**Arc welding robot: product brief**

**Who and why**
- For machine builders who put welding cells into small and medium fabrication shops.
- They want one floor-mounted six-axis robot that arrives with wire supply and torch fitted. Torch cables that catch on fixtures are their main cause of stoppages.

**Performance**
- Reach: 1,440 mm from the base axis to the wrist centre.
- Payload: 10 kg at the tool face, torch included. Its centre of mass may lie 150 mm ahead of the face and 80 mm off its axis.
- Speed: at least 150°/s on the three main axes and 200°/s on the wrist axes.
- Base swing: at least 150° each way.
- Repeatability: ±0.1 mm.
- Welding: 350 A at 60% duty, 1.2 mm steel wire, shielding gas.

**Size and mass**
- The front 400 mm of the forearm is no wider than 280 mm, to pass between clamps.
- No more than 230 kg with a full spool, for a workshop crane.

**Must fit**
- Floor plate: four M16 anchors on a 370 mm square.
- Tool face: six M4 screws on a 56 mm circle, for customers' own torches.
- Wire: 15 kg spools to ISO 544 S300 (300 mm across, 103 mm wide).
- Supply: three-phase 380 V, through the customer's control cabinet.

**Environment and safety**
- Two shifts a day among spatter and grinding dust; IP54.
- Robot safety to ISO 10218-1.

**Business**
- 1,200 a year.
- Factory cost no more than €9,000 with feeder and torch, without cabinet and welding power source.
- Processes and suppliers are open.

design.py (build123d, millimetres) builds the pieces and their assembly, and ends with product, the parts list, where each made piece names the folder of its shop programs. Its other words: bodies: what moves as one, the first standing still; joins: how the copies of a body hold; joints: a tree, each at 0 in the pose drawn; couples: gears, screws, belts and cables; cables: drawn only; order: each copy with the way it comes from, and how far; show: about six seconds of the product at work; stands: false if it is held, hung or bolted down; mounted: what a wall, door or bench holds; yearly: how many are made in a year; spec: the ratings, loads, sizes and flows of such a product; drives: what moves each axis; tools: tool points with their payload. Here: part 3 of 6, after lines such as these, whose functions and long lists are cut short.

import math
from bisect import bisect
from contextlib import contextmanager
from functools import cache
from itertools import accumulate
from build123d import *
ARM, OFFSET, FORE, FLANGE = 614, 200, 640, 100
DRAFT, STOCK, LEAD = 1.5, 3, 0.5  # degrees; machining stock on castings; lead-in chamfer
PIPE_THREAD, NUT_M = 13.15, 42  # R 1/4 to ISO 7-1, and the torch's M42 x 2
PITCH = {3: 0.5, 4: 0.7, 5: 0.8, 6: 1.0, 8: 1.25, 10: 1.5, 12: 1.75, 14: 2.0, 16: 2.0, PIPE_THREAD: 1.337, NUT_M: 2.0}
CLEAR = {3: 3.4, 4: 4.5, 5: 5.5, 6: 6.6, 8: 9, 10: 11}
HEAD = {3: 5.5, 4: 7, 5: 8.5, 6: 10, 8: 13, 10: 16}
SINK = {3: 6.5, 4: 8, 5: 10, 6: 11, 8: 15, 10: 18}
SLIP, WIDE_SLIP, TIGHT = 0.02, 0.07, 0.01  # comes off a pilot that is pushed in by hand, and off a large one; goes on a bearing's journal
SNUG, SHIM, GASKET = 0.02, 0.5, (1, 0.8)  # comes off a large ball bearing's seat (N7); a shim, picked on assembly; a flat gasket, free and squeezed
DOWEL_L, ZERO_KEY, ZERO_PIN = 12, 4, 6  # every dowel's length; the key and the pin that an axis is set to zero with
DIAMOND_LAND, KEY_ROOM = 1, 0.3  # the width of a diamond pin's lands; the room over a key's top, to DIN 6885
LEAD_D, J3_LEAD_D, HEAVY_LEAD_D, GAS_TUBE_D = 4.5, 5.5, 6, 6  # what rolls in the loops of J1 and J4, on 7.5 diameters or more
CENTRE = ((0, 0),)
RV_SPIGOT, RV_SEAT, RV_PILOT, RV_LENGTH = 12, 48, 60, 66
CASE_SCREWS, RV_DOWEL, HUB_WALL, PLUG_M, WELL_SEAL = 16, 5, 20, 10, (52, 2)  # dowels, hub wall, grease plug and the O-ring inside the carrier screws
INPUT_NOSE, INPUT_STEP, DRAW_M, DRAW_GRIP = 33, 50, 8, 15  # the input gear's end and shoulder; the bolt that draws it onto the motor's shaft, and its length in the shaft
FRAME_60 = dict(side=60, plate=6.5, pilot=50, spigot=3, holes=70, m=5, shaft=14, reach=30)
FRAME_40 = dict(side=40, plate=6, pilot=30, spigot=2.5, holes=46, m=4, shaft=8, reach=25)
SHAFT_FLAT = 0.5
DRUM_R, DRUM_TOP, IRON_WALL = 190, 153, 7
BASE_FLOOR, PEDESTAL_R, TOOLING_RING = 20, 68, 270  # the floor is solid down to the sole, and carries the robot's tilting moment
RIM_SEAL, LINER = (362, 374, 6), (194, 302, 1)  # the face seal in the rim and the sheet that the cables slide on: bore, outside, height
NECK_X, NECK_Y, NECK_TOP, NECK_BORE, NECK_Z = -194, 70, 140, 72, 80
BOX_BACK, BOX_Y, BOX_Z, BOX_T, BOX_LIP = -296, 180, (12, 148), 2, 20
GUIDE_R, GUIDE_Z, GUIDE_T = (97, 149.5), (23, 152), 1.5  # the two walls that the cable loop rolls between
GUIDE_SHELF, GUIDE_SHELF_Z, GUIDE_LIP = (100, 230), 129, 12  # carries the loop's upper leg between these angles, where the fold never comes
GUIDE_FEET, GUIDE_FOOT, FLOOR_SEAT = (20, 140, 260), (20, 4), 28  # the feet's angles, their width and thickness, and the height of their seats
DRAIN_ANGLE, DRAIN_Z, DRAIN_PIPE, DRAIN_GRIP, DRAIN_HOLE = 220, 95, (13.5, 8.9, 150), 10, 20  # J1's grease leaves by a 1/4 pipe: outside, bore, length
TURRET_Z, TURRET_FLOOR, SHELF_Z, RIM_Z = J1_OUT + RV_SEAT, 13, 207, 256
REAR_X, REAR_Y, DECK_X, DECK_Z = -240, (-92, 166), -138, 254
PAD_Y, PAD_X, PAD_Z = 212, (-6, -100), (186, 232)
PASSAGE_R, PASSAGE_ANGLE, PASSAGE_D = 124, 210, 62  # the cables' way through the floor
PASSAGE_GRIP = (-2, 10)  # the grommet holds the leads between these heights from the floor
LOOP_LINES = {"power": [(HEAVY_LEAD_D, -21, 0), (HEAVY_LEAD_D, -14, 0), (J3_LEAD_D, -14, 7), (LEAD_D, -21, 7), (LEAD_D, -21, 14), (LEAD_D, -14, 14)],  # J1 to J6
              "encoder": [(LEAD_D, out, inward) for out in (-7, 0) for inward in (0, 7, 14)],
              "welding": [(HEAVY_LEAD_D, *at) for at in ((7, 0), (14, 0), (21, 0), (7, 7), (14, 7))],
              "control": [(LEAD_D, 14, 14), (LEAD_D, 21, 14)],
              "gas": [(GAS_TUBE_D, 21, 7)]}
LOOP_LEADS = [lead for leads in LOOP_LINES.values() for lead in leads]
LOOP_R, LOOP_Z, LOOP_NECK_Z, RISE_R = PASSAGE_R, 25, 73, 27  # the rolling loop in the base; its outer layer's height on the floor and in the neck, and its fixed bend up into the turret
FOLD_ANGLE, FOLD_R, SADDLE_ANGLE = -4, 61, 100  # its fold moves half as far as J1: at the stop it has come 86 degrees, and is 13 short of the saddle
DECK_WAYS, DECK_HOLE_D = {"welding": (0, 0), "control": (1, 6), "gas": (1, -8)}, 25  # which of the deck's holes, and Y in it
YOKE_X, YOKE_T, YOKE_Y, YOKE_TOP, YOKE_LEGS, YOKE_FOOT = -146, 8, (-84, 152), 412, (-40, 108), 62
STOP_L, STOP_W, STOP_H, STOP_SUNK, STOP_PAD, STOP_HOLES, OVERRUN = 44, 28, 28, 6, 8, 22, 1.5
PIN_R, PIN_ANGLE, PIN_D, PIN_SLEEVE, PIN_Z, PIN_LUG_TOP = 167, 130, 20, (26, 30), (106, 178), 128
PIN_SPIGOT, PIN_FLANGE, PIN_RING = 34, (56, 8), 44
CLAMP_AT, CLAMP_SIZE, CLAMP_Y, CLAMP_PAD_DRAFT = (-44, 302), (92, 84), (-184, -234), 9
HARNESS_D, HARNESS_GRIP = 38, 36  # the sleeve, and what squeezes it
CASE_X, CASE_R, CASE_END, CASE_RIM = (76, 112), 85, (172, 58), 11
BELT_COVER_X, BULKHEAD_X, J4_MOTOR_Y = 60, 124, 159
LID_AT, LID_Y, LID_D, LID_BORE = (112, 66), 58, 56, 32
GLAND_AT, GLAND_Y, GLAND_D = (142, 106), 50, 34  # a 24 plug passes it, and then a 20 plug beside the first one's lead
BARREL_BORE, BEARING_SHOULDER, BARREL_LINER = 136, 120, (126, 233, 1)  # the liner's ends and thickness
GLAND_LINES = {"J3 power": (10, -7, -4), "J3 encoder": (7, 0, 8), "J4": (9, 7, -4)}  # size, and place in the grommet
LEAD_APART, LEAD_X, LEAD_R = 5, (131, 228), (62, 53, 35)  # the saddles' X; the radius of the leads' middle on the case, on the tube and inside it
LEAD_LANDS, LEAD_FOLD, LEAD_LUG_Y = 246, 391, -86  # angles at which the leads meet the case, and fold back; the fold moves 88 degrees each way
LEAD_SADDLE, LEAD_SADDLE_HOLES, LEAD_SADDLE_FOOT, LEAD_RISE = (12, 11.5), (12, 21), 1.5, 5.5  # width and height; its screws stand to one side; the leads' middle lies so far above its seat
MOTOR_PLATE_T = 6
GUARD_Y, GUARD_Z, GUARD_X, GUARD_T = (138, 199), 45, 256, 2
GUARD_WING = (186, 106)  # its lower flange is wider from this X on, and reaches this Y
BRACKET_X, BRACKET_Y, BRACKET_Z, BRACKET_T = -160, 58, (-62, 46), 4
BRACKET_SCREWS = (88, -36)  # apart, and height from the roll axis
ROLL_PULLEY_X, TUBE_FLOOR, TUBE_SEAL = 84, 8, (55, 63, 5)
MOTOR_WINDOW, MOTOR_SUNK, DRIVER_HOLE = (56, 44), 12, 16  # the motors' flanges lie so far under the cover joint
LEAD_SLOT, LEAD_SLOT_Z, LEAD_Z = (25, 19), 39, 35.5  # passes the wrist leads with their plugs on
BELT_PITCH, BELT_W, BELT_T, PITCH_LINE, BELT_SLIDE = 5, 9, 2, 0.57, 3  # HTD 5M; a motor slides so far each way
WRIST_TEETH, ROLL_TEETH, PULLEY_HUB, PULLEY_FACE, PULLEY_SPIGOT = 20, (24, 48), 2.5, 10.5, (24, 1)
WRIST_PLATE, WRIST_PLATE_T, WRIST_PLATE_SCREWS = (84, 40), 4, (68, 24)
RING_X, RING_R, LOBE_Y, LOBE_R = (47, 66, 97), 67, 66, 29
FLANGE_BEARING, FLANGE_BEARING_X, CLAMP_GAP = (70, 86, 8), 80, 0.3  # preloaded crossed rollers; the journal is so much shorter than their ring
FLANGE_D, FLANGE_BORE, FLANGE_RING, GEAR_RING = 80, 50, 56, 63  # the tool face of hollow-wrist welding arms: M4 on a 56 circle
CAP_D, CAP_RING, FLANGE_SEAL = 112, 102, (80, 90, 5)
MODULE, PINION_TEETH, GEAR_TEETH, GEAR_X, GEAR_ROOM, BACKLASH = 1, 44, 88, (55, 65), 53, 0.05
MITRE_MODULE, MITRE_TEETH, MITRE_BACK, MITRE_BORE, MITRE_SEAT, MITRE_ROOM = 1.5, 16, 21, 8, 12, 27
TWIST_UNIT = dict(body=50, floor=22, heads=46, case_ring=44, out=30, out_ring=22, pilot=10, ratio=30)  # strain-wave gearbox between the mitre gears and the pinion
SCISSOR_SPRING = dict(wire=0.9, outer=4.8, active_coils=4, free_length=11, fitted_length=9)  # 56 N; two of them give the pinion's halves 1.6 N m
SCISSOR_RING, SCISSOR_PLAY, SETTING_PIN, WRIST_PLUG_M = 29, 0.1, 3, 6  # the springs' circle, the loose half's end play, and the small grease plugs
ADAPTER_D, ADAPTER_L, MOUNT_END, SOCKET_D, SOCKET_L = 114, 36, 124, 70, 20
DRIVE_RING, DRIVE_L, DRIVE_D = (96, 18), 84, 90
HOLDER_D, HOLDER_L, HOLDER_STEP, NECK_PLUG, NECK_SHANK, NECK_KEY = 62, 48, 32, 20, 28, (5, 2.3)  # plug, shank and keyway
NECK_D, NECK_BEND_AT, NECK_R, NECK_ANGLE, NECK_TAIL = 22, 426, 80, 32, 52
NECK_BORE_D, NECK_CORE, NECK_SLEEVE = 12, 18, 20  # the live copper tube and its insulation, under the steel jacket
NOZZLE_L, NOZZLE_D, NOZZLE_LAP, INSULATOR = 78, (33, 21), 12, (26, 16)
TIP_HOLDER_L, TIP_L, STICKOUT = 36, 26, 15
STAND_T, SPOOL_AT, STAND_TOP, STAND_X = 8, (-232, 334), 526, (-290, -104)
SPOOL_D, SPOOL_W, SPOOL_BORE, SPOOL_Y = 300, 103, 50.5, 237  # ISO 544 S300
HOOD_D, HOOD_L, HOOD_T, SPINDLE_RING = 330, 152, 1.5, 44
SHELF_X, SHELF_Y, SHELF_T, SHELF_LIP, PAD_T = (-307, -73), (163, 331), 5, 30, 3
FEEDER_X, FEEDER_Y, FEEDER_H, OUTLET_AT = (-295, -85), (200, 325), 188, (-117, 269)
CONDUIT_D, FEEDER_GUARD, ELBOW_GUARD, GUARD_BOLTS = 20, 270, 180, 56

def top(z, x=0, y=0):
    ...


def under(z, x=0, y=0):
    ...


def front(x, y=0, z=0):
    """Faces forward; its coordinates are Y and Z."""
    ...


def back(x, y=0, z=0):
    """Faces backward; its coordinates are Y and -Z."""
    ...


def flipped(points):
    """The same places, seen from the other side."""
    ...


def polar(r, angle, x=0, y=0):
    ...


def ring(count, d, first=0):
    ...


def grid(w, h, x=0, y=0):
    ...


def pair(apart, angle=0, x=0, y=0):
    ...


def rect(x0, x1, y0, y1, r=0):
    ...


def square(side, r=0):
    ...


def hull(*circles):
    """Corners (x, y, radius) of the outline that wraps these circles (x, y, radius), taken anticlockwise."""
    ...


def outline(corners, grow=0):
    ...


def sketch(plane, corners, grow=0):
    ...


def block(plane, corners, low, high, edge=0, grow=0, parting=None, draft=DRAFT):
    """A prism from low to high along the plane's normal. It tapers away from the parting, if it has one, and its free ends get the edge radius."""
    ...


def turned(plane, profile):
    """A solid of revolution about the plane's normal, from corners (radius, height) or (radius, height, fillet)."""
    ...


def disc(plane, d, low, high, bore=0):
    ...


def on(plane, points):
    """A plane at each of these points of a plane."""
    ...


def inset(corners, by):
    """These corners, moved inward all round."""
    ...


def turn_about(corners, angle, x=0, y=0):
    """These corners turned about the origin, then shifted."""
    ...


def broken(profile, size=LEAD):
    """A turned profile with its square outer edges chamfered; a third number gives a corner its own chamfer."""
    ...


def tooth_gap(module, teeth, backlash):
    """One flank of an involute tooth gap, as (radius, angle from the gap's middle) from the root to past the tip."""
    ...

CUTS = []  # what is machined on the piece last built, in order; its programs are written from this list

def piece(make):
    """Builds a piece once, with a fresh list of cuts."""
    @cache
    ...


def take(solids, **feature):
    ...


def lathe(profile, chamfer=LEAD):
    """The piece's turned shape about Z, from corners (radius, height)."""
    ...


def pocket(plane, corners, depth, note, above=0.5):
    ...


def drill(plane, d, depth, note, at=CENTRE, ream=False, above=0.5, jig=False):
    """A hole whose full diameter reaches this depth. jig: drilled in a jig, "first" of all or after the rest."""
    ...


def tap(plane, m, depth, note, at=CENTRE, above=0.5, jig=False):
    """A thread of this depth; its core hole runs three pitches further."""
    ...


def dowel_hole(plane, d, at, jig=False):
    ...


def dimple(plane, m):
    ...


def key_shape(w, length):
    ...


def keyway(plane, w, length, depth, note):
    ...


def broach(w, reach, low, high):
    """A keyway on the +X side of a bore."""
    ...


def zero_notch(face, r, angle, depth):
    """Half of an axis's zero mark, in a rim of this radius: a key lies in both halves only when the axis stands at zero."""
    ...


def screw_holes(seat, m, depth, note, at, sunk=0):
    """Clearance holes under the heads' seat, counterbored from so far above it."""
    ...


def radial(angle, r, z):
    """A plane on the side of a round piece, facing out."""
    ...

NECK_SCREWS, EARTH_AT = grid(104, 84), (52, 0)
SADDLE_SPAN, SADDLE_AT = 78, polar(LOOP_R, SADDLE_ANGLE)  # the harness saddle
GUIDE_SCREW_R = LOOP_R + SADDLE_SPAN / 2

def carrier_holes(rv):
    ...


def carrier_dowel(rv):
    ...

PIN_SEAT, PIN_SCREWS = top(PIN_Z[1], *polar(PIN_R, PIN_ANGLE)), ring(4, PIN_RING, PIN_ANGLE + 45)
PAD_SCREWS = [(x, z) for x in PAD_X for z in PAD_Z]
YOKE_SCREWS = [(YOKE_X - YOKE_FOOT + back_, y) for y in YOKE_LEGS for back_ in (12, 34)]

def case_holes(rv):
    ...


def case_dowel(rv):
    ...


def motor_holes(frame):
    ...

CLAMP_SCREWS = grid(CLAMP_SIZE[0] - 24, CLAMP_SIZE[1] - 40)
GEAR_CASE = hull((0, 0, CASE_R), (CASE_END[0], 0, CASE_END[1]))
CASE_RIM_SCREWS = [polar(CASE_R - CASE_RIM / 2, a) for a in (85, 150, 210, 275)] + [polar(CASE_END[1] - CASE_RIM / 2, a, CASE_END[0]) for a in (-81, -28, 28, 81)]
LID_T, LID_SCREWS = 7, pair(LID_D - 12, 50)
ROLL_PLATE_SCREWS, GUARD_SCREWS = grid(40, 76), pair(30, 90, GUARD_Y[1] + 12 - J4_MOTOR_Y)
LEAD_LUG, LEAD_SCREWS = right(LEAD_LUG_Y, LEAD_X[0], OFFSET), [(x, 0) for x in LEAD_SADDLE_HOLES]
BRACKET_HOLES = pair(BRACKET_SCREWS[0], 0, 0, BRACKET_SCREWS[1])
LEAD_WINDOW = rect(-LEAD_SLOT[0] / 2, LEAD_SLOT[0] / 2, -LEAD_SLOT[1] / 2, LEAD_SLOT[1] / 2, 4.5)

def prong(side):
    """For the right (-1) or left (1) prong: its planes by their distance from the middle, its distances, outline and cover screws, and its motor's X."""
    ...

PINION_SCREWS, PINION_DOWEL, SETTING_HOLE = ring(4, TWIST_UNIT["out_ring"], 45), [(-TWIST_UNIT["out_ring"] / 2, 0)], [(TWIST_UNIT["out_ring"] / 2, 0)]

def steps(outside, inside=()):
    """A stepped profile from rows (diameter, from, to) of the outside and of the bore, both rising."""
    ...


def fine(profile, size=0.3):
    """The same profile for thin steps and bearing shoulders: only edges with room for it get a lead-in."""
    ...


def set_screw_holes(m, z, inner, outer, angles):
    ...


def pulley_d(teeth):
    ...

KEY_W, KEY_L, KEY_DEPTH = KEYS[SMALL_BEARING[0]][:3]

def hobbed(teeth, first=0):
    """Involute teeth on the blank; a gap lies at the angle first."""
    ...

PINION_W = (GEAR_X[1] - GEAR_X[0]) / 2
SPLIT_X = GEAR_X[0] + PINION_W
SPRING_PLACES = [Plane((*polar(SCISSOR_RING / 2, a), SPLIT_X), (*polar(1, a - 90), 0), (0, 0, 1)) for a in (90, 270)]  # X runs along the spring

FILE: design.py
def pinion_half(low, way):
    """A half of the scissor pinion, with half of each spring's pocket in the face toward the other (way 1: above it).
    The pocket has one square end, which the spring bears on, and is long enough to take it free."""
    wide, fitted, free = SCISSOR_SPRING["outer"] + 0.2, SCISSOR_SPRING["fitted_length"], SCISSOR_SPRING["free_length"]
    face = top(SPLIT_X) if way > 0 else under(SPLIT_X)
    lathe(fine(steps([(MODULE * (PINION_TEETH + 2), low, low + PINION_W)], [(TWIST_UNIT["pilot"], low, low + PINION_W)])))
    for at in SPRING_PLACES:
        along = at.x_dir * way
        wall = at.origin - along * fitted / 2
        keyway(Plane(wall + along * (free + wide / 2) / 2, along, face.z_dir), wide, free + wide / 2, wide / 2, "spring pocket")
        keyway(Plane(wall + along * wide / 4, at.y_dir, face.z_dir), wide / 2, 1.5 * wide, wide / 2, "square end of the spring pocket")
    drill(face, SETTING_PIN, PINION_W + 1, "hole for the setting pin", SETTING_HOLE)
    return face


@piece
def make_twist_pinion():
    """The half that is dowelled and screwed to the gearbox."""
    with BuildPart() as pinion:
        face = pinion_half(GEAR_X[0], 1)
        drill(face, CLEAR[3], PINION_W + 1, "screw holes", PINION_SCREWS)
        drill(face, 4, PINION_W + 1, "dowel hole", PINION_DOWEL, ream=True)
        hobbed(PINION_TEETH, 180 / PINION_TEETH)
    return pinion.part


@piece
def make_scissor_gear():
    """The loose half. Two springs turn it against the ring gear's other flanks, so that it follows runout and wear and needs no setting.
    A pin keeps the halves' teeth in line until the ring gear is in mesh."""
    with BuildPart() as gear:
        face = pinion_half(SPLIT_X, -1)
        drill(face, SINK[3], PINION_W + 1, "room for the heads of the pinion's screws", PINION_SCREWS)
        hobbed(PINION_TEETH, 180 / PINION_TEETH)
    return gear.part


@cache
def make_scissor_spring():
    """As it is fitted."""
    s = SCISSOR_SPRING
    with BuildPart() as spring:
        with BuildSketch():
            Circle(s["outer"] / 2)
            Circle(s["outer"] / 2 - s["wire"], mode=Mode.SUBTRACT)
        extrude(amount=s["fitted_length"])
    return spring.part


GEAR_SCREWS, CAP_X, JOURNAL_X = ring(8, GEAR_RING, 22.5), FLANGE_BEARING_X + FLANGE_BEARING[2], FLANGE_BEARING_X + CLAMP_GAP


@piece
def make_ring_gear():
    """Its hub clamps the bearing's inner ring against the flange's shoulder."""
    with BuildPart() as gear:
        lathe(fine(steps([(MODULE * (GEAR_TEETH + 2), *GEAR_X), (FLANGE_BEARING[0] + 6.6, GEAR_X[1]), (FLANGE_BEARING[0] + 5, GEAR_X[1] + 0.8, FLANGE_BEARING_X)], [(TUBE_SEAL[0], GEAR_X[0], FLANGE_BEARING_X)]), 0.4))
        screw_holes(under(GEAR_X[0] + 3.5), 3, FLANGE_BEARING_X - GEAR_X[0] - 3.5, "screw holes", GEAR_SCREWS, sunk=3.5)
        hobbed(GEAR_TEETH)
    return gear.part


TOOL_SCREWS, TOOL_DOWEL = ring(6, FLANGE_RING), [polar(34, 30)]


@piece
def make_tool_flange():
    with BuildPart() as flange:
        *body, mouth = steps([(TUBE_SEAL[0] - SLIP, RING_X[0], JOURNAL_X), (FLANGE_BEARING[0], JOURNAL_X, CAP_X), (FLANGE_BEARING[0] + 5, CAP_X, CAP_X + 1), (FLANGE_D - SLIP, CAP_X + 1, FLANGE)],
                             [(FLANGE_BORE, RING_X[0], FLANGE)])
        lathe(fine([*body, (*mouth, 3 * LEAD)], LEAD))  # the hose package's wear sleeve runs in over this mouth
        tap(under(JOURNAL_X), 3, 9.5, "ring gear threads", GEAR_SCREWS, jig=True)
        tap(top(FLANGE), 4, 8, "tool threads", TOOL_SCREWS)
        dowel_hole(top(FLANGE), 4, TOOL_DOWEL)
    return flange.part


@piece
def make_bearing_cap():
    seat = RING_X[2] - FLANGE_SEAL[2] - 0.5
    with BuildPart() as cap:
        lathe(fine(steps([(CAP_D - 0.1, CAP_X + SHIM, RING_X[2])], [(FLANGE_BEARING[1] - 4, CAP_X + SHIM, seat), (FLANGE_SEAL[1], seat, RING_X[2])])))
        screw_holes(top(RING_X[2] - 3.5), 3, RING_X[2] - 3.5 - CAP_X - SHIM, "screw holes", ring(8, CAP_RING, 22.5), sunk=3.5)
    return cap.part


# ---------------------------------------------------------------- torch
# Each joint is clocked by a dowel or a key, and locked by cone-point screws in dimples
THIRDS, ADAPTER_SEAT, TORCH_DOWEL = (60, 180, 300), 10, [(0, 26)]


@piece
def make_torch_adapter():
    floor = ADAPTER_L - SOCKET_L
    with BuildPart() as adapter:
        lathe([(ADAPTER_D / 2, -1.5, 1), (ADAPTER_D / 2, ADAPTER_L, 4), *steps([(0, 0, 0)], [(FLANGE_D, -1.5, 0), (36, 0, floor), (SOCKET_D, floor, ADAPTER_L)])[2:]])
        screw_holes(top(ADAPTER_SEAT), 4, ADAPTER_SEAT, "flange screw holes", TOOL_SCREWS, sunk=floor - ADAPTER_SEAT)
        dowel_hole(top(floor), 4, TORCH_DOWEL)
        dowel_hole(under(0), 4, flipped(TOOL_DOWEL))
        zero_notch(under(-1.5), ADAPTER_D / 2, 180, 6)
        set_screw_holes(8, floor + SOCKET_L / 2, SOCKET_D / 2, ADAPTER_D / 2, THIRDS)
    return adapter.part


RING_ROWS = ((DRIVE_RING[1] / 4, [a + 60 for a in THIRDS]), (DRIVE_RING[1] * 3 / 4, THIRDS))


@piece
def make_drive_ring():
    with BuildPart() as collar:
        lathe(steps([(DRIVE_RING[0], 0, DRIVE_RING[1])], [(SOCKET_D, 0, DRIVE_RING[1])]), 0.8)
        for z, angles in RING_ROWS:
            set_screw_holes(5, z, SOCKET_D / 2, DRIVE_RING[0] / 2, angles)
    return collar.part


SPIGOT_R, SPIGOT_L, HOLDER_THREAD = SOCKET_D / 2 - SLIP, DRIVE_RING[1] / 2, (HOLDER_STEP + 3, HOLDER_L)


def ring_seats(row, ring_z):
    """Where one row of a drive ring's screws meets the spigot, if the ring stands at this height."""
    z, angles = RING_ROWS[row]
    return [radial(a, SPIGOT_R, ring_z + z) for a in angles]


@piece
def make_neck_holder():
    """Its bore and keyway line the neck up, and its thread takes the neck's nut."""
    with BuildPart() as holder:
        lathe([(SPIGOT_R, -SPIGOT_L), (SPIGOT_R, 0), (HOLDER_D / 2, 0), (HOLDER_D / 2, HOLDER_STEP, 2), (NUT_M / 2, HOLDER_STEP), (NUT_M / 2, HOLDER_L, 1.2), (NECK_SHANK / 2, HOLDER_L), (NECK_SHANK / 2, -SPIGOT_L)])
        relief(NUT_M - 3, HOLDER_STEP, HOLDER_THREAD[0])
        thread(NUT_M, *HOLDER_THREAD)
        dowel_hole(under(-SPIGOT_L), 4, flipped(TORCH_DOWEL), jig=True)
        for seat in ring_seats(1, -DRIVE_RING[1]):
            dimple(seat, 5)
        broach(NECK_KEY[0], NECK_SHANK / 2 + NECK_KEY[1], -SPIGOT_L, HOLDER_L)
    return holder.part


DRIVE_AT = MOUNT_END + DRIVE_RING[1]
HOLDER_AT = DRIVE_AT + DRIVE_L + DRIVE_RING[1]
NECK_AT, NECK_TANGENT = HOLDER_AT - SPIGOT_L - NECK_PLUG, NECK_R * math.tan(math.radians(NECK_ANGLE / 2))
NECK_RUN = NECK_BEND_AT - NECK_AT - NECK_TANGENT
NECK_END = Pos(0, 0, NECK_BEND_AT - NECK_AT) * Rot(0, NECK_ANGLE, 0) * Pos(0, 0, NECK_TAIL)


def thread(m, low, high):
    CUTS.append(dict(kind="thread", d=m, low=low, high=high))


def relief(d, low, high):
    take([disc(Plane.XY, d + 8, low, high, d)], kind="relief", d=d, low=low, high=high)


def lathe_tap(m, low, high):
    take([disc(Plane.XY, m, low, high)], kind="lathe_tap", d=m, low=low, high=high)


TIP_COLLAR, GAS_HOLES, NOZZLE_GROOVE = 4, TIP_HOLDER_L - 13, 22.6


@piece
def make_tip_holder():
    with BuildPart() as holder:
        lathe([(7, -12, 1.2), (7, 0), (NECK_SLEEVE / 2, 0), (NECK_SLEEVE / 2, TIP_COLLAR), (8, TIP_COLLAR), (8, TIP_COLLAR + INSULATOR[1], 1.2), (6, TIP_COLLAR + INSULATOR[1]), (6, TIP_HOLDER_L), (2.5, TIP_HOLDER_L, 0), (2.5, -12, 0)])
        relief(11, -3, 0)
        relief(13, TIP_COLLAR, TIP_COLLAR + 3)
        thread(14, -12, -3)
        thread(16, TIP_COLLAR + 3, TIP_COLLAR + INSULATOR[1])
        lathe_tap(6, TIP_HOLDER_L - 10, TIP_HOLDER_L)
        for angle in (0, 180):
            pocket(top(TIP_HOLDER_L), turn_about(rect(5, 13, -8, 8, 3.5), angle), 7, "spanner flat")
        drill(under(-12), 7, GAS_HOLES + 13, "gas way round the liner", jig=True)
        for angle in (0, 90):
            drill(radial(angle, 6, GAS_HOLES), 2.5, 13, "gas holes", jig=True)
    return holder.part


@piece
def make_gas_nozzle():
    shoulder, mouth = TIP_COLLAR + INSULATOR[1], NOZZLE_L - NOZZLE_LAP
    with BuildPart() as nozzle:
        lathe([(NOZZLE_D[0] / 2, -NOZZLE_LAP, 1.5), (NOZZLE_D[0] / 2, 24), (NOZZLE_D[1] / 2, mouth), (8, mouth), (8, mouth - 10), (11, 34), (11, shoulder), (INSULATOR[0] / 2, shoulder), (INSULATOR[0] / 2, -NOZZLE_LAP)])
        set_screw_holes(3, TIP_COLLAR + INSULATOR[1] / 2, INSULATOR[0] / 2, NOZZLE_D[0] / 2, (90, 270))
    return nozzle.part


# ================================================================ stops and clamp
STOP_SEAT = STOP_H - 8.5


@piece
def make_stop_block():
    with BuildPart() as stop:
        Box(STOP_L, STOP_W, STOP_H, align=(Align.CENTER, Align.CENTER, Align.MIN))
        screw_holes(top(STOP_SEAT), 8, STOP_SEAT, "screw holes", pair(STOP_HOLES), sunk=STOP_H - STOP_SEAT)
    return stop.part


CLAMP_H, CAP_SEAT = (CLAMP_Y[0] - CLAMP_Y[1]) / 2, 9
CAP_SIDE = [(CLAMP_SIZE[0] / 2, 0), (CLAMP_SIZE[0] / 2, 7), (CLAMP_SIZE[0] / 4, CLAMP_H)]


@piece
def make_clamp_half():
    """A length of extrusion; its cap squeezes the harness's sleeve into it."""
    with BuildPart() as half:
        with BuildSketch(Plane.XZ):
            Rectangle(CLAMP_SIZE[0], CLAMP_H, align=(Align.CENTER, Align.MIN))
            with Locations((0, CLAMP_H)):
                Circle(HARNESS_GRIP / 2, mode=Mode.SUBTRACT)
        extrude(amount=CLAMP_SIZE[1] / 2, both=True)
        drill(top(CLAMP_H), CLEAR[6], CLAMP_H + 1, "screw holes", CLAMP_SCREWS, jig=True)
    return half.part


@piece
def make_clamp_cap():
    with BuildPart() as cap:
        with BuildSketch(Plane.XZ):
            Polygon(*CAP_SIDE, *((-x, z) for x, z in CAP_SIDE[::-1]), align=None)
            Circle(HARNESS_GRIP / 2, mode=Mode.SUBTRACT)
        extrude(amount=CLAMP_SIZE[1] / 2, both=True)
        screw_holes(top(CAP_SEAT), 6, CAP_SEAT, "screw holes", CLAMP_SCREWS, sunk=CLAMP_H - CAP_SEAT)
    return cap.part


@piece
def make_stop_pin():
    """Z = 0 is its free end. It bends under the cone, and a puller screws into its head."""
    seat, cone, pilot = PIN_Z[1] - PIN_Z[0], DRUM_TOP - PIN_Z[0], (PIN_SPIGOT - SLIP) / 2
    head = seat + PIN_FLANGE[1]
    with BuildPart() as pin:
        lathe([(0, 0), (PIN_D / 2, 0), (PIN_D / 2, cone), (pilot, cone + (PIN_SPIGOT - PIN_D) / 2), (pilot, seat), (PIN_FLANGE[0] / 2, seat, LEAD), (PIN_FLANGE[0] / 2, head, LEAD), (0, head)], 1)
        drill(top(head), CLEAR[6], PIN_FLANGE[1] + 1, "screw holes", PIN_SCREWS, jig=True)
        tap(top(head), 8, 12, "puller thread", jig=True)
    return pin.part


HOOD_CORNER, HOOD_DRAFT, WIRE_WAY = 12, 3, (37, SPOOL_Y + SPOOL_W / 2)  # the wire leaves at this angle and Y


def hood_shape(inset, longer=0):
    r, slope = HOOD_D / 2 - inset, math.tan(math.radians(HOOD_DRAFT))
    return turned(Plane.XY, [(0, inset), (r - (HOOD_L - inset) * slope, inset, HOOD_CORNER - inset), (r + longer * slope, HOOD_L + longer), (0, HOOD_L + longer)])


@piece
def make_spool_hood():
    with BuildPart() as hood:
        add(hood_shape(0))
        add(hood_shape(HOOD_T), mode=Mode.SUBTRACT)
        drill(under(0), CLEAR[6], 4, "spindle screw holes", ring(4, SPINDLE_RING, 45), jig=True)
        drill(radial(-WIRE_WAY[0], HOOD_D / 2, WIRE_WAY[1] - PAD_Y - STAND_T), 50, 12, "way for the wire", jig=True)
    return hood.part


# ================================================================ sheet: the flat lies on Z = 0
def k_factor(t, r):
    return 0.38 if r <= t else 0.43


def allowance(t, r):
    """The flat length of a square bend."""
    return math.pi / 2 * (r + k_factor(t, r) * t)


def unfolded(t, r, *legs):
    """Where the bend lines and the far end lie in the flat, for these outside lengths."""
    less = 2 * (r + t) - allowance(t, r)
    ends = [total - k * less for k, total in enumerate(accumulate(legs))]
    return [end - less / 2 for end in ends[:-1]] + ends[-1:]


def holes(d, points):
    return [(*p[:2], d) for p in points]


def slots(length, d, points):
    return [rect(x - length / 2, x + length / 2, y - d / 2, y + d / 2, d / 2) for x, y in points]


def blank(t, corners, round_holes=(), windows=()):
    """The flat as it is cut: an outline, holes (x, y, d) and windows."""
    CUTS.append(dict(kind="blank", t=t, corners=corners, holes=round_holes, windows=windows))
    extrude(Face(outline(corners), [Wire.make_circle(d / 2, top(0, x, y)) for x, y, d in round_holes] + [outline(w) for w in windows]), t, dir=(0, 0, 1))


def fold(part, t, r, start, end, way=1, punch="straight"):
    """Folds what lies right of the line from start to end square up (way 1) or down (-1). Outer bends come first."""
    CUTS.append(dict(kind="bend", start=start, end=end, r=r, way=way, punch=punch))
    along, width = (Vector(end) - Vector(start)).normalized(), allowance(t, r)
    out = along.cross(Vector(0, 0, 1))
    edge = Plane(Vector(start) - out * width / 2, along, out)
    zone, beyond = (block(edge, rect(-0.1, math.dist(start, end) + 0.1, -500, 500), low, high) for low, high in ((0, width), (width, 1000)))
    axis = Axis(edge.origin + Vector(0, 0, t + r if way > 0 else -r), -along * way)
    whole = part.part
    bends = [Solid.revolve(face, 90, axis) for face in (whole & zone).faces() if abs(edge.to_local_coords(face.center()).Z) < 1e-4]
    flanges = [solid.translate(-out * width).rotate(axis, 90) for solid in (whole & beyond).solids()]
    add([zone, beyond], mode=Mode.SUBTRACT)
    add(bends + flanges)


def rolled(t, r, high, edges, sweep=360):
    """A strip that is rolled about Z to the inside radius r. edges: from its seam on, each angle at which its lower edge steps, and the height that it steps to."""
    start = edges[0][0]
    spans = [(a, b, low) for (a, low), b in zip(edges, [a for a, _ in edges[1:]] + [start + sweep])]
    along = lambda angle: math.radians(angle - start) * (r + t / 2)
    CUTS.append(dict(kind="blank", t=t, corners=[(0, -high), *((along(a), -low) for *ends, low in spans for a in ends), (along(start + sweep), -high)], holes=(), windows=()))
    CUTS.append(dict(kind="roll", r=r, high=high, start=start, sweep=sweep, length=along(start + sweep)))
    add(disc(Plane.XY, 2 * (r + t), 0, high, 2 * r))
    for a, b, low in [*spans, (start + sweep, start + 360, high + 1)]:
        if low and b > a:
            add(block(Plane.XY, [(0, 0), polar(2 * r, a), polar(2 * r, b)], -1, low), mode=Mode.SUBTRACT)


def arc_corner(r, angle, sweep):
    """The corner whose rounding is an arc of this radius about the origin, and of this sweep about the angle."""
    return *polar(r / math.cos(math.radians(sweep / 2)), angle), r


@piece
def make_stop_pad():
    with BuildPart() as pad:
        blank(STOP_PAD, rect(-STOP_L / 2 + 1, STOP_L / 2 - 1, 1 - (STOP_H - STOP_SUNK) / 2, (STOP_H - STOP_SUNK) / 2 - 1, 3))
    return pad.part


@piece
def make_loop_liner():
    """The greased cable loop rolls on this, and not on the raw casting."""
    with BuildPart() as liner:
        blank(LINER[2], square(LINER[1], LINER[1] / 2), [(0, 0, LINER[0])])
    return liner.part


def guide_wall(r, *opening):
    """A wall of the cable guide. Under the shelf it is open between these angles, and it bridges the saddle. Z = 0 is its lower edge."""
    under_shelf, over_saddle = GUIDE_SHELF_Z - GUIDE_T - GUIDE_Z[0], FLOOR_SEAT + SADDLE_H + 4 - GUIDE_Z[0]
    rolled(GUIDE_T, r, GUIDE_Z[1] - GUIDE_Z[0], [(sum(opening) / 2 - 360, under_shelf), (opening[1] - 360, 0), (SADDLE_ANGLE - 8, over_saddle), (SADDLE_ANGLE + 8, 0), (opening[0], under_shelf)])


@piece
def make_outer_guide():
    """Keeps the loop off the stop pin's path, and lets the cables and the drain pipe in."""
    with BuildPart() as wall:
        guide_wall(GUIDE_R[1], 150, DRAIN_ANGLE + 6)
    return wall.part

@piece
def make_inner_guide():
    """Keeps the loop off the pedestal and the reducer."""
    with BuildPart() as wall:
        guide_wall(GUIDE_R[0] - GUIDE_T, DRAIN_ANGLE - 6, DRAIN_ANGLE + 6)
    return wall.part


@piece
def make_guide_shelf():
    """Joins the two walls. Its ends are turned down, so that the cables slide over a radius."""
    (inner, outer), sweep, r = GUIDE_R, GUIDE_SHELF[1] - GUIDE_SHELF[0], 3
    line, edge = unfolded(GUIDE_T, r, r + 2 * GUIDE_T, GUIDE_LIP)
    lip = [(inner, 0), (inner + 1, 0), (inner + 1, edge, 2), (outer - 1, edge, 2), (outer - 1, 0), (outer, 0)]
    ends = turn_about(flipped(lip), GUIDE_SHELF[0]), turn_about(lip[::-1], GUIDE_SHELF[1])
    with BuildPart() as shelf:
        blank(GUIDE_T, [*ends[0], arc_corner(outer, sum(GUIDE_SHELF) / 2, sweep), *ends[1], arc_corner(inner, sum(GUIDE_SHELF) / 2, sweep)])
        fold(shelf, GUIDE_T, r, *turn_about([(inner + 1, -line), (outer - 1, -line)], GUIDE_SHELF[0]), -1)
        fold(shelf, GUIDE_T, r, *turn_about([(outer - 1, line), (inner + 1, line)], GUIDE_SHELF[1]), -1)
    return shelf.part


@piece
def make_guide_foot():
    """Its origin is the J1 axis."""
    wall, (wide, t) = GUIDE_R[1] + GUIDE_T, GUIDE_FOOT
    half = math.degrees(math.asin(wide / 2 / wall))
    with BuildPart() as foot_:
        blank(t, [polar(wall, half), arc_corner(wall, 0, 2 * half), polar(wall, -half), (GUIDE_SCREW_R + 9, -wide / 2, 4), (GUIDE_SCREW_R + 9, wide / 2, 4)], [(GUIDE_SCREW_R, 0, CLEAR[6] + 0.4)])
    return foot_.part


@piece
def make_barrel_liner():
    """The wrist leads' greased loop rolls inside this, and not on the raw casting. It is notched where they come in."""
    rear, ahead, t = BARREL_LINER
    notch = LEAD_X[1] - 13 - rear
    with BuildPart() as liner:
        rolled(t, BARREL_BORE / 2 - t - 0.05, ahead - rear, [(215, notch), (LEAD_LANDS + 4, 0), (540, notch)], 358)
    return liner.part


@piece
def make_gasket(cover):
    """For the belt cover, the elbow's lid, or the right (-1) or left (1) fork cover."""
    with BuildPart() as gasket:
        if cover == "lid":
            blank(GASKET[0], square(LID_D, LID_D / 2), [(0, 0, LID_BORE), *holes(CLEAR[4], LID_SCREWS)])
        else:
            corners, screws = (GEAR_CASE, flipped(CASE_RIM_SCREWS)) if cover == "belt" else prong(cover)[2:4]
            blank(GASKET[0], corners, holes(CLEAR[4], screws), [inset(corners, CASE_RIM)])
    return gasket.part


def make_belt_cover_gasket():
    return make_gasket("belt")


def make_lid_gasket():
    return make_gasket("lid")


def make_right_fork_gasket():
    return make_gasket(-1)


def make_left_fork_gasket():
    return make_gasket(1)


BOX_H, BOX_D, CLINCH_D = BOX_Z[1] - BOX_Z[0], NECK_X - BOX_BACK, 5.4
LIP_SCREWS = [(x, way * (BOX_H / 2 - 12)) for way in (-1, 1) for x in (-150, 0, 150)]
BOARD_AT, BOARD_SIZE, BOARD_HOLES, BOARD_PLUG, STANDOFF = 124, (90, 80), grid(80, 60), 24, (4.2, 8)
CELL_AT, CELL_PEGS, CELL_PEG_D = 21, 31.8, 3.8  # the holder for a C cell (IEC 60086 R14): its place, and the span and size of its two fixing holes
CONNECTORS, CONNECTOR_HOLES, CONNECTOR_CUT = [(-110, -24), (0, 24), (110, -24)], (103, 32), (84, 35)  # size 16 B bulkhead housings, staggered to leave room for hoods and levers
EARTH_STUD, EARTH_LOOP_Y = (20, -36), 88  # the plate's earth lead rises here, beside the cell


@piece
def make_connector_box():
    t, half = BOX_T, BOX_Y - BOX_T - 0.3
    web, lip, edge = unfolded(t, t, BOX_H / 2, BOX_D - t, BOX_LIP)
    nuts = [(x, math.copysign(edge - BOX_LIP + BOX_H / 2 - abs(y), y)) for x, y in LIP_SCREWS]
    end = [(half, lip - 2 * t), (half - t, lip - 2 * t), (half - t, edge, 2)]
    with BuildPart() as box:
        blank(t, flipped(end)[::-1] + end + turn_about(flipped(end)[::-1] + end, 180), [(0, 0, NECK_BORE), *holes(CLEAR[6], [*NECK_SCREWS, EARTH_AT]), *holes(CLINCH_D, nuts), *holes(STANDOFF[0], [(BOARD_AT + x, y) for x, y in BOARD_HOLES])])
        for line, reach, punch in ((lip, half - t, "straight"), (web, half, "gooseneck")):
            for way in (-1, 1):
                fold(box, t, t, (way * reach, way * line), (-way * reach, way * line), punch=punch)
    return box.part


@piece
def make_connector_plate():
    """Z = 0 is its outer face."""
    t, half = BOX_T, BOX_H / 2
    line, edge = unfolded(t, t, BOX_Y, BOX_D)
    with BuildPart() as plate:
        blank(t, rect(-edge, edge, -half, half, 2), [(*EARTH_STUD, 6), *holes(CLEAR[4], LIP_SCREWS), *(h for at in CONNECTORS for h in holes(CLINCH_D, grid(*CONNECTOR_HOLES, *at)))],
              [rect(x - CONNECTOR_CUT[0] / 2, x + CONNECTOR_CUT[0] / 2, y - CONNECTOR_CUT[1] / 2, y + CONNECTOR_CUT[1] / 2, 2) for x, y in CONNECTORS])
        for way in (-1, 1):
            fold(plate, t, t, (way * line, -way * half), (way * line, way * half))
    return plate.part


SADDLE_W, SADDLE_H, SADDLE_T, SADDLE_FOOT = 58, 26, 2, 21


@piece
def make_cable_saddle():
    """Z = 0 is its top."""
    t = SADDLE_T
    crown, foot, edge = unfolded(t, t, SADDLE_W / 2, SADDLE_H, SADDLE_FOOT)
    hole = edge - (SADDLE_W / 2 - t + SADDLE_FOOT - SADDLE_SPAN / 2)
    with BuildPart() as saddle:
        blank(t, rect(-edge, edge, -10, 10, 3), holes(CLEAR[6] + 0.4, pair(2 * hole)))
        for line, turn in ((foot, -1), (crown, 1)):
            for way in (-1, 1):
                fold(saddle, t, t, (way * line, -way * 10), (way * line, way * 10), turn, "gooseneck" if turn > 0 else "straight")
    return saddle.part


YOKE_BEND, YOKE_LEG, YOKE_BAR = 10, 46, 62


@piece
def make_lifting_yoke():
    """Its flat's Y runs down from the top edge."""
    high = YOKE_TOP - DECK_Z
    line, toe = unfolded(YOKE_T, YOKE_BEND, high, YOKE_FOOT)
    (a, b), (c, d) = ((y - YOKE_LEG / 2, y + YOKE_LEG / 2) for y in YOKE_LEGS)
    corners = [(YOKE_Y[0], 0, 14), (YOKE_Y[1], 0, 14), (YOKE_Y[1], YOKE_BAR, 30), (d, line - 22, 30), (d, toe, 5), (c, toe, 5), (c, YOKE_BAR, 14),
               (b, YOKE_BAR, 14), (b, toe, 5), (a, toe, 5), (a, line - 22, 30), (YOKE_Y[0], YOKE_BAR, 30)]
    with BuildPart() as yoke:
        blank(YOKE_T, corners, holes(22, [(YOKE_Y[0] + 26, 28), (YOKE_Y[1] - 26, 28)]))
        fold(yoke, YOKE_T, YOKE_BEND, (d, line), (a, line))
        drill(Plane((0, high, 0), (1, 0, 0), (0, 1, 0)), CLEAR[8], YOKE_T + 1, "screw holes", [(y, x - YOKE_X) for x, y in YOKE_SCREWS], jig=True)
    return yoke.part


def motor_plate(t, corners, frame, screws, m):
    """Slots let the motor slide, to tension its belt."""
    blank(t, corners, [(0, 0, frame["pilot"] + 0.2)], slots(CLEAR[m] + 2 * BELT_SLIDE, CLEAR[m], screws))
    tap(top(t), frame["m"], t + 2, "motor threads", motor_holes(frame), jig=True)


@piece
def make_roll_motor_plate():
    with BuildPart() as plate:
        motor_plate(MOTOR_PLATE_T, rect(-33, 33, -46, 46, 6), FRAME_60, ROLL_PLATE_SCREWS, 5)
    return plate.part


@piece
def make_wrist_motor_plate():
    with BuildPart() as plate:
        motor_plate(WRIST_PLATE_T, rect(-WRIST_PLATE[0] / 2, WRIST_PLATE[0] / 2, -WRIST_PLATE[1] / 2, WRIST_PLATE[1] / 2, 4), FRAME_40, grid(*WRIST_PLATE_SCREWS), 4)
    return plate.part


GUARD_FOOT = 24


@piece
def make_motor_guard():
    """Z = 0 is its outer side, X runs forward from the gear case."""
    t, deep, long = GUARD_T, GUARD_Y[1] - GUARD_Y[0], GUARD_X - CASE_X[1]
    side, rim = unfolded(t, t, GUARD_Z, deep)
    wing, root = unfolded(t, t, GUARD_Z, GUARD_Y[1] - GUARD_WING[1])[1], GUARD_WING[0] - CASE_X[1]
    heel, toe = (-v for v in unfolded(t, t, 0, GUARD_FOOT))
    inner, first = side - 4, MOTOR_PLATE_T + 4
    half = [(toe, 25, 3), (first - 3, 25), (first - 3, inner), (first, inner), (first, rim, 4)]
    with BuildPart() as guard:
        blank(t, [*flipped(half), (root, -rim, 4), (root, -wing, 4), (long, -wing, 4), (long, rim, 4), *half[::-1]], holes(CLEAR[4], [(toe + GUARD_FOOT - t - (J4_MOTOR_Y + x - GUARD_Y[1]), y) for x, y in GUARD_SCREWS]))
        fold(guard, t, t, (heel, 25), (heel, -25), -1)
        fold(guard, t, t, (long, side), (first, side), punch="gooseneck")
        fold(guard, t, t, (first, -side), (long, -side), punch="gooseneck")
    return guard.part


@piece
def make_conduit_bracket():
    """Z = 0 is its underside, X runs forward from its middle."""
    t, half, low = BRACKET_T, (BELT_COVER_X - BRACKET_X) / 2, -BRACKET_Z[0]
    line, rear = unfolded(t, t, half, BRACKET_Z[1] + low)
    axis = rear - BRACKET_Z[1]
    ahead = axis + BRACKET_SCREWS[1] + 12
    notch = [(ahead, -33, 3), (axis - 36, -14, 18), (axis - 36, 14, 18), (ahead, 33, 3)]
    with BuildPart() as bracket:
        blank(t, [(-rear, -BRACKET_Y, 20), (ahead, -BRACKET_Y, 6), *notch, (ahead, BRACKET_Y, 6), (-rear, BRACKET_Y, 20)],
              [(-axis, 0, 32), *holes(CLEAR[6], [(axis + z, y) for y, z in BRACKET_HOLES])], [rect(-half + 36, half - 36, -30, 30, 20)])
        for way in (-1, 1):
            fold(bracket, t, t, (way * line, -way * BRACKET_Y), (way * line, way * BRACKET_Y))
        tap(back(-half, 0, low), 5, t + 2, "bend guard threads", pair(GUARD_BOLTS), jig=True)
    return bracket.part


FEEDER_SCREWS = [(x, y) for x in (FEEDER_X[0] + 26, FEEDER_X[1] - 56) for y in (FEEDER_Y[0] + 34, FEEDER_Y[1] - 16)]
INLET_AT, INLET_L = (OUTLET_AT[0] + 10, WIRE_WAY[1]), 36  # where the wire enters the feeder
SERVICE_X, SERVICE_D, SERVICE_Z, SERVICE_L = {"welding": -210, "control": -240, "gas": -260}, (22, 15, 14), 56, 14  # its sockets, on the side toward the arm
GUSSET_X = (STAND_X[0] + 6, STAND_X[1] - 6 - SHELF_T)
BUSH = (9.7, 20, 3)  # round each feeder bolt: shank, flange and its thickness


@piece
def make_feeder_stand():
    """Its flat is the robot's X and Z."""
    low, knee, ahead = PAD_Z[0] - 16, PAD_Z[1] + 23, PAD_X[0] + 34
    with BuildPart() as stand:
        blank(STAND_T, [(ahead, low, 8), (ahead, knee, 8), (STAND_X[1], knee, 30), (STAND_X[1], STAND_TOP), (STAND_X[0], STAND_TOP), (STAND_X[0], 300, 40), (PAD_X[1] - 64, low, 30)],
              [*holes(CLEAR[10], PAD_SCREWS), *holes(CLEAR[6], [(SPOOL_AT[0] + x, SPOOL_AT[1] + z) for x, z in ring(4, SPINDLE_RING, 45)])])
    return stand.part


def feeder_floor(t, corners, screw_d):
    blank(t, corners, [*holes(screw_d, FEEDER_SCREWS), (*INLET_AT, 20)])


@piece
def make_feeder_shelf():
    line, edge = (SHELF_Y[1] - v for v in unfolded(SHELF_T, SHELF_T, SHELF_Y[1] - SHELF_Y[0], SHELF_LIP))
    with BuildPart() as shelf:
        feeder_floor(SHELF_T, rect(*SHELF_X, edge, SHELF_Y[1], 6), BUSH[0] + 0.3)
        fold(shelf, SHELF_T, SHELF_T, (SHELF_X[0], line), (SHELF_X[1], line), -1)
    return shelf.part


@piece
def make_insulating_pad():
    """Keeps the welding current out of the castings."""
    with BuildPart() as pad:
        feeder_floor(PAD_T, rect(FEEDER_X[0] - 4, FEEDER_X[1] + 4, FEEDER_Y[0] - 2, FEEDER_Y[1] + 4, 4), CLEAR[6])
    return pad.part


@piece
def make_shelf_gusset():
    """The corner between stand and shelf is its origin."""
    with BuildPart() as gusset:
        blank(SHELF_T, [(-6, 0), (SHELF_Y[0] - PAD_Y + 11, 0), (SHELF_Y[0] - PAD_Y + 11, -18, 4), (-22, -30, 16), (-12, -80, 4), (0, -80), (0, -6)])
    return gusset.part


@piece
def make_battery_board():
    """Keeps the encoders' turn counts while the cabinet is off."""
    with BuildPart() as board:
        with BuildSketch():
            Rectangle(*BOARD_SIZE)
            with Locations(BOARD_HOLES):
                Circle(1.6, mode=Mode.SUBTRACT)
            with Locations(pair(CELL_PEGS, y=CELL_AT)):
                Circle(CELL_PEG_D / 2, mode=Mode.SUBTRACT)
        extrude(amount=1.6)
    return board.part


# ================================================================ bought parts


def hexagon(flats):
    return ring(6, flats / math.cos(math.pi / 6))


def threaded(plane, m, depth, points=CENTRE):
    return [{"male": False, "d": m, "pitch": PITCH[m], "from": list(p.origin), "to": list(p.offset(-depth).origin)} for p in on(plane, points)]


def cut_threads(threads):
    add([Solid.make_cylinder(t["d"] / 2, math.dist(t["from"], t["to"]), Plane(t["from"], z_dir=Vector(t["to"]) - Vector(t["from"]))) for t in threads], mode=Mode.SUBTRACT)


def cut_holes(d, low, high, points=CENTRE):
    add([disc(p, d, low, high) for p in on(Plane.XY, points)], mode=Mode.SUBTRACT)


def cut_dowel_hole(plane, d, points):
    add([disc(p, d + SLIP, -DOWEL_L / 2 - 2, 0) for p in on(plane, points)], mode=Mode.SUBTRACT)


def round_part(profile):
    with BuildPart() as part:
        revolve(sketch(Plane.XZ, profile), Axis.Z)
    return part.part


# ---------------------------------------------------------------- standard parts
KEY = {3: 2.5, 4: 3, 5: 4, 6: 5, 8: 6, 10: 8}


@cache
def make_screw(m, length):
    with BuildPart() as screw:
        revolve(sketch(Plane.XZ, [(0, -length), (m / 2, -length), (m / 2, 0), (HEAD[m] / 2, 0), (HEAD[m] / 2, m), (0, m)]), Axis.Z)
        extrude(sketch(top(m), hexagon(KEY[m])), 0.55 * m, dir=(0, 0, -1), mode=Mode.SUBTRACT)
    return screw.part


@cache
def make_set_screw(m, length):
    with BuildPart() as screw:
        revolve(sketch(Plane.XZ, broken([(0, -length), (m / 2, -length), (m / 2, 0, 0), (0, 0)], 0.12 * m)), Axis.Z)
        extrude(sketch(top(0), hexagon(m / 2)), 0.4 * length, dir=(0, 0, -1), mode=Mode.SUBTRACT)
    return screw.part


@cache
def make_cone_screw(m, length):
    with BuildPart() as screw:
        revolve(sketch(Plane.XZ, [(0, -length), (0.5, -length), (m / 2, m / 2 - 0.5 - length), (m / 2, 0), (0, 0)]), Axis.Z)
        extrude(sketch(top(0), hexagon(m / 2)), 0.4 * length, dir=(0, 0, -1), mode=Mode.SUBTRACT)
    return screw.part


@cache
def make_hex_bolt():
    with BuildPart() as bolt:
        add([disc(Plane.XY, 6, -20, 0), block(Plane.XY, hexagon(10), 0, 4)])
    return bolt.part


@cache
def make_earth_nut():
    with BuildPart() as nut:
        add(block(Plane.XY, hexagon(10), 0, 5.2))
        cut_holes(6, 0, 5.2)
    return nut.part


@cache
def make_earth_stud():
    return round_part(rect(0, 3, 0, 10))


@cache
def make_washer(bore_d, d, t):
    return round_part(rect(bore_d / 2, d / 2, 0, t))


@cache
def make_shim(bore_d, d):
    return round_part(rect(bore_d / 2, d / 2, 0, SHIM))


@cache
def make_key():
    with BuildPart() as key:
        add(block(Plane.XY, key_shape(KEY_W, KEY_L), 0, KEY_W))
    return key.part


@cache
def make_dowel(d, length):
    return round_part(broken(steps([(d, 0, length)]), d / 10))


@cache
def make_diamond_pin(d, length):
    """A round shank, and a head that bears on two lands: it locates across Y, and is free along X."""
    land, waist = DIAMOND_LAND / 2, 0.35 * d
    with BuildPart() as pin:
        revolve(sketch(Plane.XZ, broken(steps([(d - SLIP, 0, length)]), d / 10)), Axis.Z)
        with BuildSketch(top(length / 2)):
            Circle(d)
            Polygon((waist, 0), (land, d / 2), (-land, d / 2), (-waist, 0), (-land, -d / 2), (land, -d / 2), align=None, mode=Mode.SUBTRACT)
        extrude(amount=length / 2, mode=Mode.SUBTRACT)
    return pin.part


@cache
def make_o_ring(bore_d, cord):
    with BuildPart() as seal:
        Torus((bore_d + cord) / 2, cord / 2)
    return seal.part


@cache
def make_inner_ring(bore_d, d, w):
    return round_part(rect(bore_d / 2, bore_d / 2 + 0.16 * (d - bore_d), 0, w))


@cache
def make_outer_ring(bore_d, d, w):
    """With its balls or rollers and its seals, which stand back from the faces."""
    gap, race = bore_d / 2 + 0.16 * (d - bore_d) + 0.2, d / 2 - 0.16 * (d - bore_d)
    return round_part([(gap, 0.3), (race, 0.3), (race, 0), (d / 2, 0), (d / 2, w), (race, w), (race, w - 0.3), (gap, w - 0.3)])


@cache
def make_lip_seal(bore_d, d, w):
    r = bore_d / 2
    return round_part([(d / 2, 0), (d / 2, w), (r + 1, w), (r - 0.2, w / 3), (r + 1, w / 4), (r + 2, w - 1.5), (d / 2 - 1.2, w - 1.5), (d / 2 - 1.2, 0)])


@cache
def make_rim_seal():
    """Drawn free: its lip leans outward and presses on the turret's sole."""
    inner, outer, high = RIM_SEAL[0] / 2, RIM_SEAL[1] / 2, RIM_SEAL[2]
    lip = high + TURRET_Z - DRUM_TOP + 0.4
    return round_part([(inner, 0), (outer, 0), (outer, high - 1), (inner + 2.5, high - 1), (outer, lip), (outer - 1.5, lip), (inner, high - 1)])


@cache
def make_pin_sleeve():
    return round_part(rect(PIN_D / 2 - 0.2, PIN_SLEEVE[0] / 2, 0, PIN_SLEEVE[1]))


@cache
def make_clinch_nut():
    return round_part(steps([(CLINCH_D, -0.9, 0), (7.9, 0, 2)], [(4, -0.9, 2)]))


@cache
def make_standoff():
    return round_part(rect(1.5, STANDOFF[0] / 2, 0, STANDOFF[1]))


@cache
def make_insulating_bush():
    return round_part(steps([(BUSH[0], 0.2 - SHELF_T, 0), (BUSH[1], 0, BUSH[2])], [(6.2, 0.2 - SHELF_T, BUSH[2])]))


TERMINAL_T, TERMINAL_L = 1, 24


@cache
def make_earth_lug():
    with BuildPart() as terminal:
        add(block(Plane.XY, hull((0, 0, 6), (TERMINAL_L - 3, 0, 3)), 0, TERMINAL_T))
        add(disc(front(0, 0, 3.2), 6, 11, TERMINAL_L, 4))
        add(disc(Plane.XY, 6.4, -1, 2), mode=Mode.SUBTRACT)
    return terminal.part


@cache
def make_lock_washer():
    return round_part(rect(3.2, 5.5, 0, 0.7))


def split_grommet(d, wall, lines):
    """It closes a hole round these lines (size, x, y)."""
    with BuildPart() as grommet:
        revolve(sketch(Plane.XZ, [(0, -wall), (d / 2 + 0.2, -wall), (d / 2 + 0.2, 0), (d / 2 + 4, 0), (d / 2 + 3, 4, 2), (0, 4)]), Axis.Z)
        for size, *at in lines:
            cut_holes(size, -wall, 4, [at])
    return grommet.part


@cache
def make_grommet():
    return split_grommet(GLAND_D, 8, [(d, x, -z) for d, x, z in GLAND_LINES.values()])


def bundle(line):
    """The middle of a line's leads in the band of the J1 loop, and each lead's size and place from there."""
    _, *places = zip(*LOOP_LINES[line])
    middle = [(min(v) + max(v)) / 2 for v in places]
    return middle, [(d, out - middle[0], inward - middle[1]) for d, out, inward in LOOP_LINES[line]]


@cache
def make_deck_grommet(hole):
    return split_grommet(DECK_HOLE_D, 8, [(d, *turn_about([at], PASSAGE_ANGLE, 0, y)[0]) for line, (k, y) in DECK_WAYS.items() if k == hole for d, *at in bundle(line)[1]])


@cache
def make_neck_grommet():
    """Shuts the connector box off from the cable chamber."""
    return split_grommet(NECK_BORE, 9, [(d, out, NECK_Z - LOOP_NECK_Z - inward) for d, out, inward in LOOP_LEADS])


@cache
def make_passage_grommet():
    """X points away from J1. The leads bend up inside its skirt."""
    low, high = PASSAGE_GRIP
    with BuildPart() as grommet:
        revolve(sketch(Plane.XZ, steps([(PASSAGE_D + 0.4, -TURRET_FLOOR, 0), (PASSAGE_D + 6, 0, high)])), Axis.Z)
        cut_holes(PASSAGE_D - 6, -TURRET_FLOOR, low)
        for d, out, inward in LOOP_LEADS:
            cut_holes(d, low, high, [(out, inward)])
    return grommet.part


@cache
def make_saddle_insert():
    """Drawn free: the saddle squeezes it by a tenth. X points away from J1, and Y up from the floor."""
    with BuildPart() as insert:
        add(block(Plane.XY, rect(SADDLE_T - SADDLE_W / 2, SADDLE_W / 2 - SADDLE_T, LINER[2], (FLOOR_SEAT - BASE_FLOOR + SADDLE_H - SADDLE_T) / 0.9, 2), -8, 8))
        for d, out, inward in LOOP_LEADS:
            cut_holes(d, -8, 8, [(out, LOOP_Z - BASE_FLOOR + inward)])
    return insert.part


@cache
def make_drain_grommet():
    """Its bore is 3% under the pipe."""
    return split_grommet(DRAIN_HOLE, 8, [(DRAIN_PIPE[0] - 0.4, 0, 0)])


@cache
def make_drain_pipe():
    d, bore_d, length = DRAIN_PIPE
    return round_part(steps([(PIPE_THREAD, 0, DRAIN_GRIP + 3), (d, DRAIN_GRIP + 3, length - DRAIN_GRIP - 3), (PIPE_THREAD, length - DRAIN_GRIP - 3, length)], [(bore_d, 0, length)]))


@cache
def make_drain_cap():
    with BuildPart() as cap:
        add(block(Plane.XY, hexagon(17), 0, DRAIN_GRIP + 6))
        cut_holes(PIPE_THREAD, 0, DRAIN_GRIP + 2)
    return cap.part


@cache
def make_lead_saddle():
    """X runs from the leads to its screws."""
    (wide, high), half = LEAD_SADDLE, (LEAD_APART + LEAD_D) / 2 + 2
    with BuildPart() as saddle:
        add(block(Plane.XY, rect(-half, LEAD_SADDLE_HOLES[1] + 5, -wide / 2, wide / 2, 3), 0, LEAD_SADDLE_FOOT))
        add(block(Plane.XZ, [(-half, 0), (half, 0), (half, high, 3), (-half, high, 3)], -wide / 2, wide / 2))
        add([disc(p, LEAD_D, -wide, wide) for p in on(Plane.XZ, grid(LEAD_APART, LEAD_APART, 0, LEAD_RISE))], mode=Mode.SUBTRACT)
        cut_holes(CLEAR[4], 0, LEAD_SADDLE_FOOT, LEAD_SCREWS)
    return saddle.part


@cache
def make_lead_grommet():
    with BuildPart() as grommet:
        add(block(Plane.XY, LEAD_WINDOW, 0, 12, grow=0.2))
        cut_holes(LEAD_D, 0, 12, grid(2 * LEAD_APART, LEAD_APART, 0, LEAD_Z - LEAD_SLOT_Z))
    return grommet.part


@cache
def make_blanking_plug():
    return round_part([(0, -6), (DRIVER_HOLE / 2 + 0.2, -6), (DRIVER_HOLE / 2 + 0.2, 0), (DRIVER_HOLE / 2 + 3, 0), (DRIVER_HOLE / 2 + 2, 2), (0, 2)])


@cache
def make_belt(apart, teeth):
    """A toothed belt round two pulleys, the first at the origin and the other on X; its teeth aren't drawn."""
    run = hull((0, 0, pulley_d(teeth[0]) / 2 + 0.02), (apart, 0, pulley_d(teeth[1]) / 2 + 0.02))
    with BuildPart() as belt:
        extrude(Face(outline(run, BELT_T), [outline(run)]), BELT_W, dir=(0, 0, 1))
    return belt.part


def make_wrist_belt(length):
    return make_belt((length - WRIST_TEETH * BELT_PITCH) / 2, (WRIST_TEETH, WRIST_TEETH))


@cache
def make_mitre_gear():
    """Its cone's apex is the origin and its flat and set screw lie on X, a quarter pitch from a tooth gap..

    The pair is shimmed to 0.03 of backlash, and drawn looser
    """
    pitch, m = MITRE_MODULE * MITRE_TEETH / 2, MITRE_MODULE
    virtual, toe = MITRE_TEETH * math.sqrt(2), 0.7

    def on_cone(r, a, size=1):
        radius = r / math.sqrt(2)
        return Vector(radius * math.cos(a * math.sqrt(2)), radius * math.sin(a * math.sqrt(2)), 2 * pitch - radius) * size

    flank = [*tooth_gap(m, virtual, 0.12)[:4], (m * (virtual / 2 + 1.3), tooth_gap(m, virtual, 0.12)[4][1] + 0.01)]
    ends = [Wire.make_polygon([on_cone(r, a, size) for r, a in flank] + [on_cone(r, -a, size) for r, a in flank[::-1]]) for size in (toe - 0.05, 1.05)]
    gap = Solid.make_loft(ends, ruled=True)
    tip, root = (on_cone(m * (virtual / 2 + h), 0) for h in (1, -2))
    with BuildPart() as gear:
        revolve(sketch(Plane.XZ, [(MITRE_BORE / 2, root.Z * toe), (root.X * toe, root.Z * toe), (tip.X * toe, tip.Z * toe), (tip.X, tip.Z), (root.X, root.Z), (root.X, MITRE_BACK), (MITRE_BORE / 2, MITRE_BACK)]), Axis.Z)
        add([gap.rotate(Axis.Z, 360 * (k + 0.25) / MITRE_TEETH) for k in range(MITRE_TEETH)], mode=Mode.SUBTRACT)
        add(block(Plane.XY, rect(MITRE_BORE / 2 - SHAFT_FLAT + SLIP, 5, -2.5, 2.5), root.Z * toe, MITRE_BACK))
        cut_threads(MITRE_THREAD)
    return gear.part


MITRE_SCREW = MITRE_BACK - 3.5
MITRE_THREAD = threaded(radial(0, 10, MITRE_SCREW), 3, 6.5)


# ---------------------------------------------------------------- cycloidal reducers: z = 0 is the output face
def o_ring_groove(z, bore_d, cord, way):
    """A face groove that squeezes the ring by a fifth."""
    add(disc(top(z), bore_d + 2.7 * cord, *sorted((0, 0.8 * cord * way)), bore_d), mode=Mode.SUBTRACT)


def carrier_threads(rv):
    return threaded(under(0), rv["out_m"], 18, flipped(carrier_holes(rv)))

def rv_case(rv):
    with BuildPart() as case:
        revolve(sketch(Plane.XZ, broken(steps([(rv["pilot"] - 1, RV_SPIGOT + 1, rv["heads"]), (rv["flange"], rv["heads"], RV_SEAT), (rv["pilot"] - WIDE_SLIP, RV_SEAT, RV_PILOT)],
                                              [(rv["carrier"] + 0.2, RV_SPIGOT + 1, 26), (rv["carrier"] - 7.8, 26, 46), (rv["carrier"] + 0.2, 46, RV_PILOT)]))), Axis.Z)
        cut_holes(CLEAR[rv["case_m"]], rv["heads"], RV_SEAT, case_holes(rv))
        cut_dowel_hole(top(RV_SEAT), RV_DOWEL, case_dowel(rv))
        o_ring_groove(RV_SEAT, rv["pilot"] - WIDE_SLIP, 1.5, -1)
    return case.part


def rv_carrier(rv):
    """The output, with the discs, cranks and main bearings that its maker puts round it."""
    d = rv["carrier"] - WIDE_SLIP
    with BuildPart() as carrier:
        revolve(sketch(Plane.XZ, broken(steps([(d, 0, 25.9), (d - 8, 25.9, 46.1), (d, 46.1, RV_LENGTH)], [(22.2, 0, INPUT_STEP - 2), (43, INPUT_STEP - 2, RV_LENGTH)]))), Axis.Z)
        cut_threads(carrier_threads(rv))
        cut_dowel_hole(under(0), RV_DOWEL, flipped(carrier_dowel(rv)))
        o_ring_groove(0, *WELL_SEAL, 1)
    return carrier.part


def shaft_key(frame, room=0):
    """The motor's 8 key or, with room over its top and ends, its keyway. The flanks bear, in the normal fit of DIN 6885 (JS9 on h9)."""
    return block(Plane.XY, rect(0, frame["shaft"] / 2 + 2.5 + room, -4, 4), -frame["reach"] + 4 - 10 * room, -8 + 10 * room)
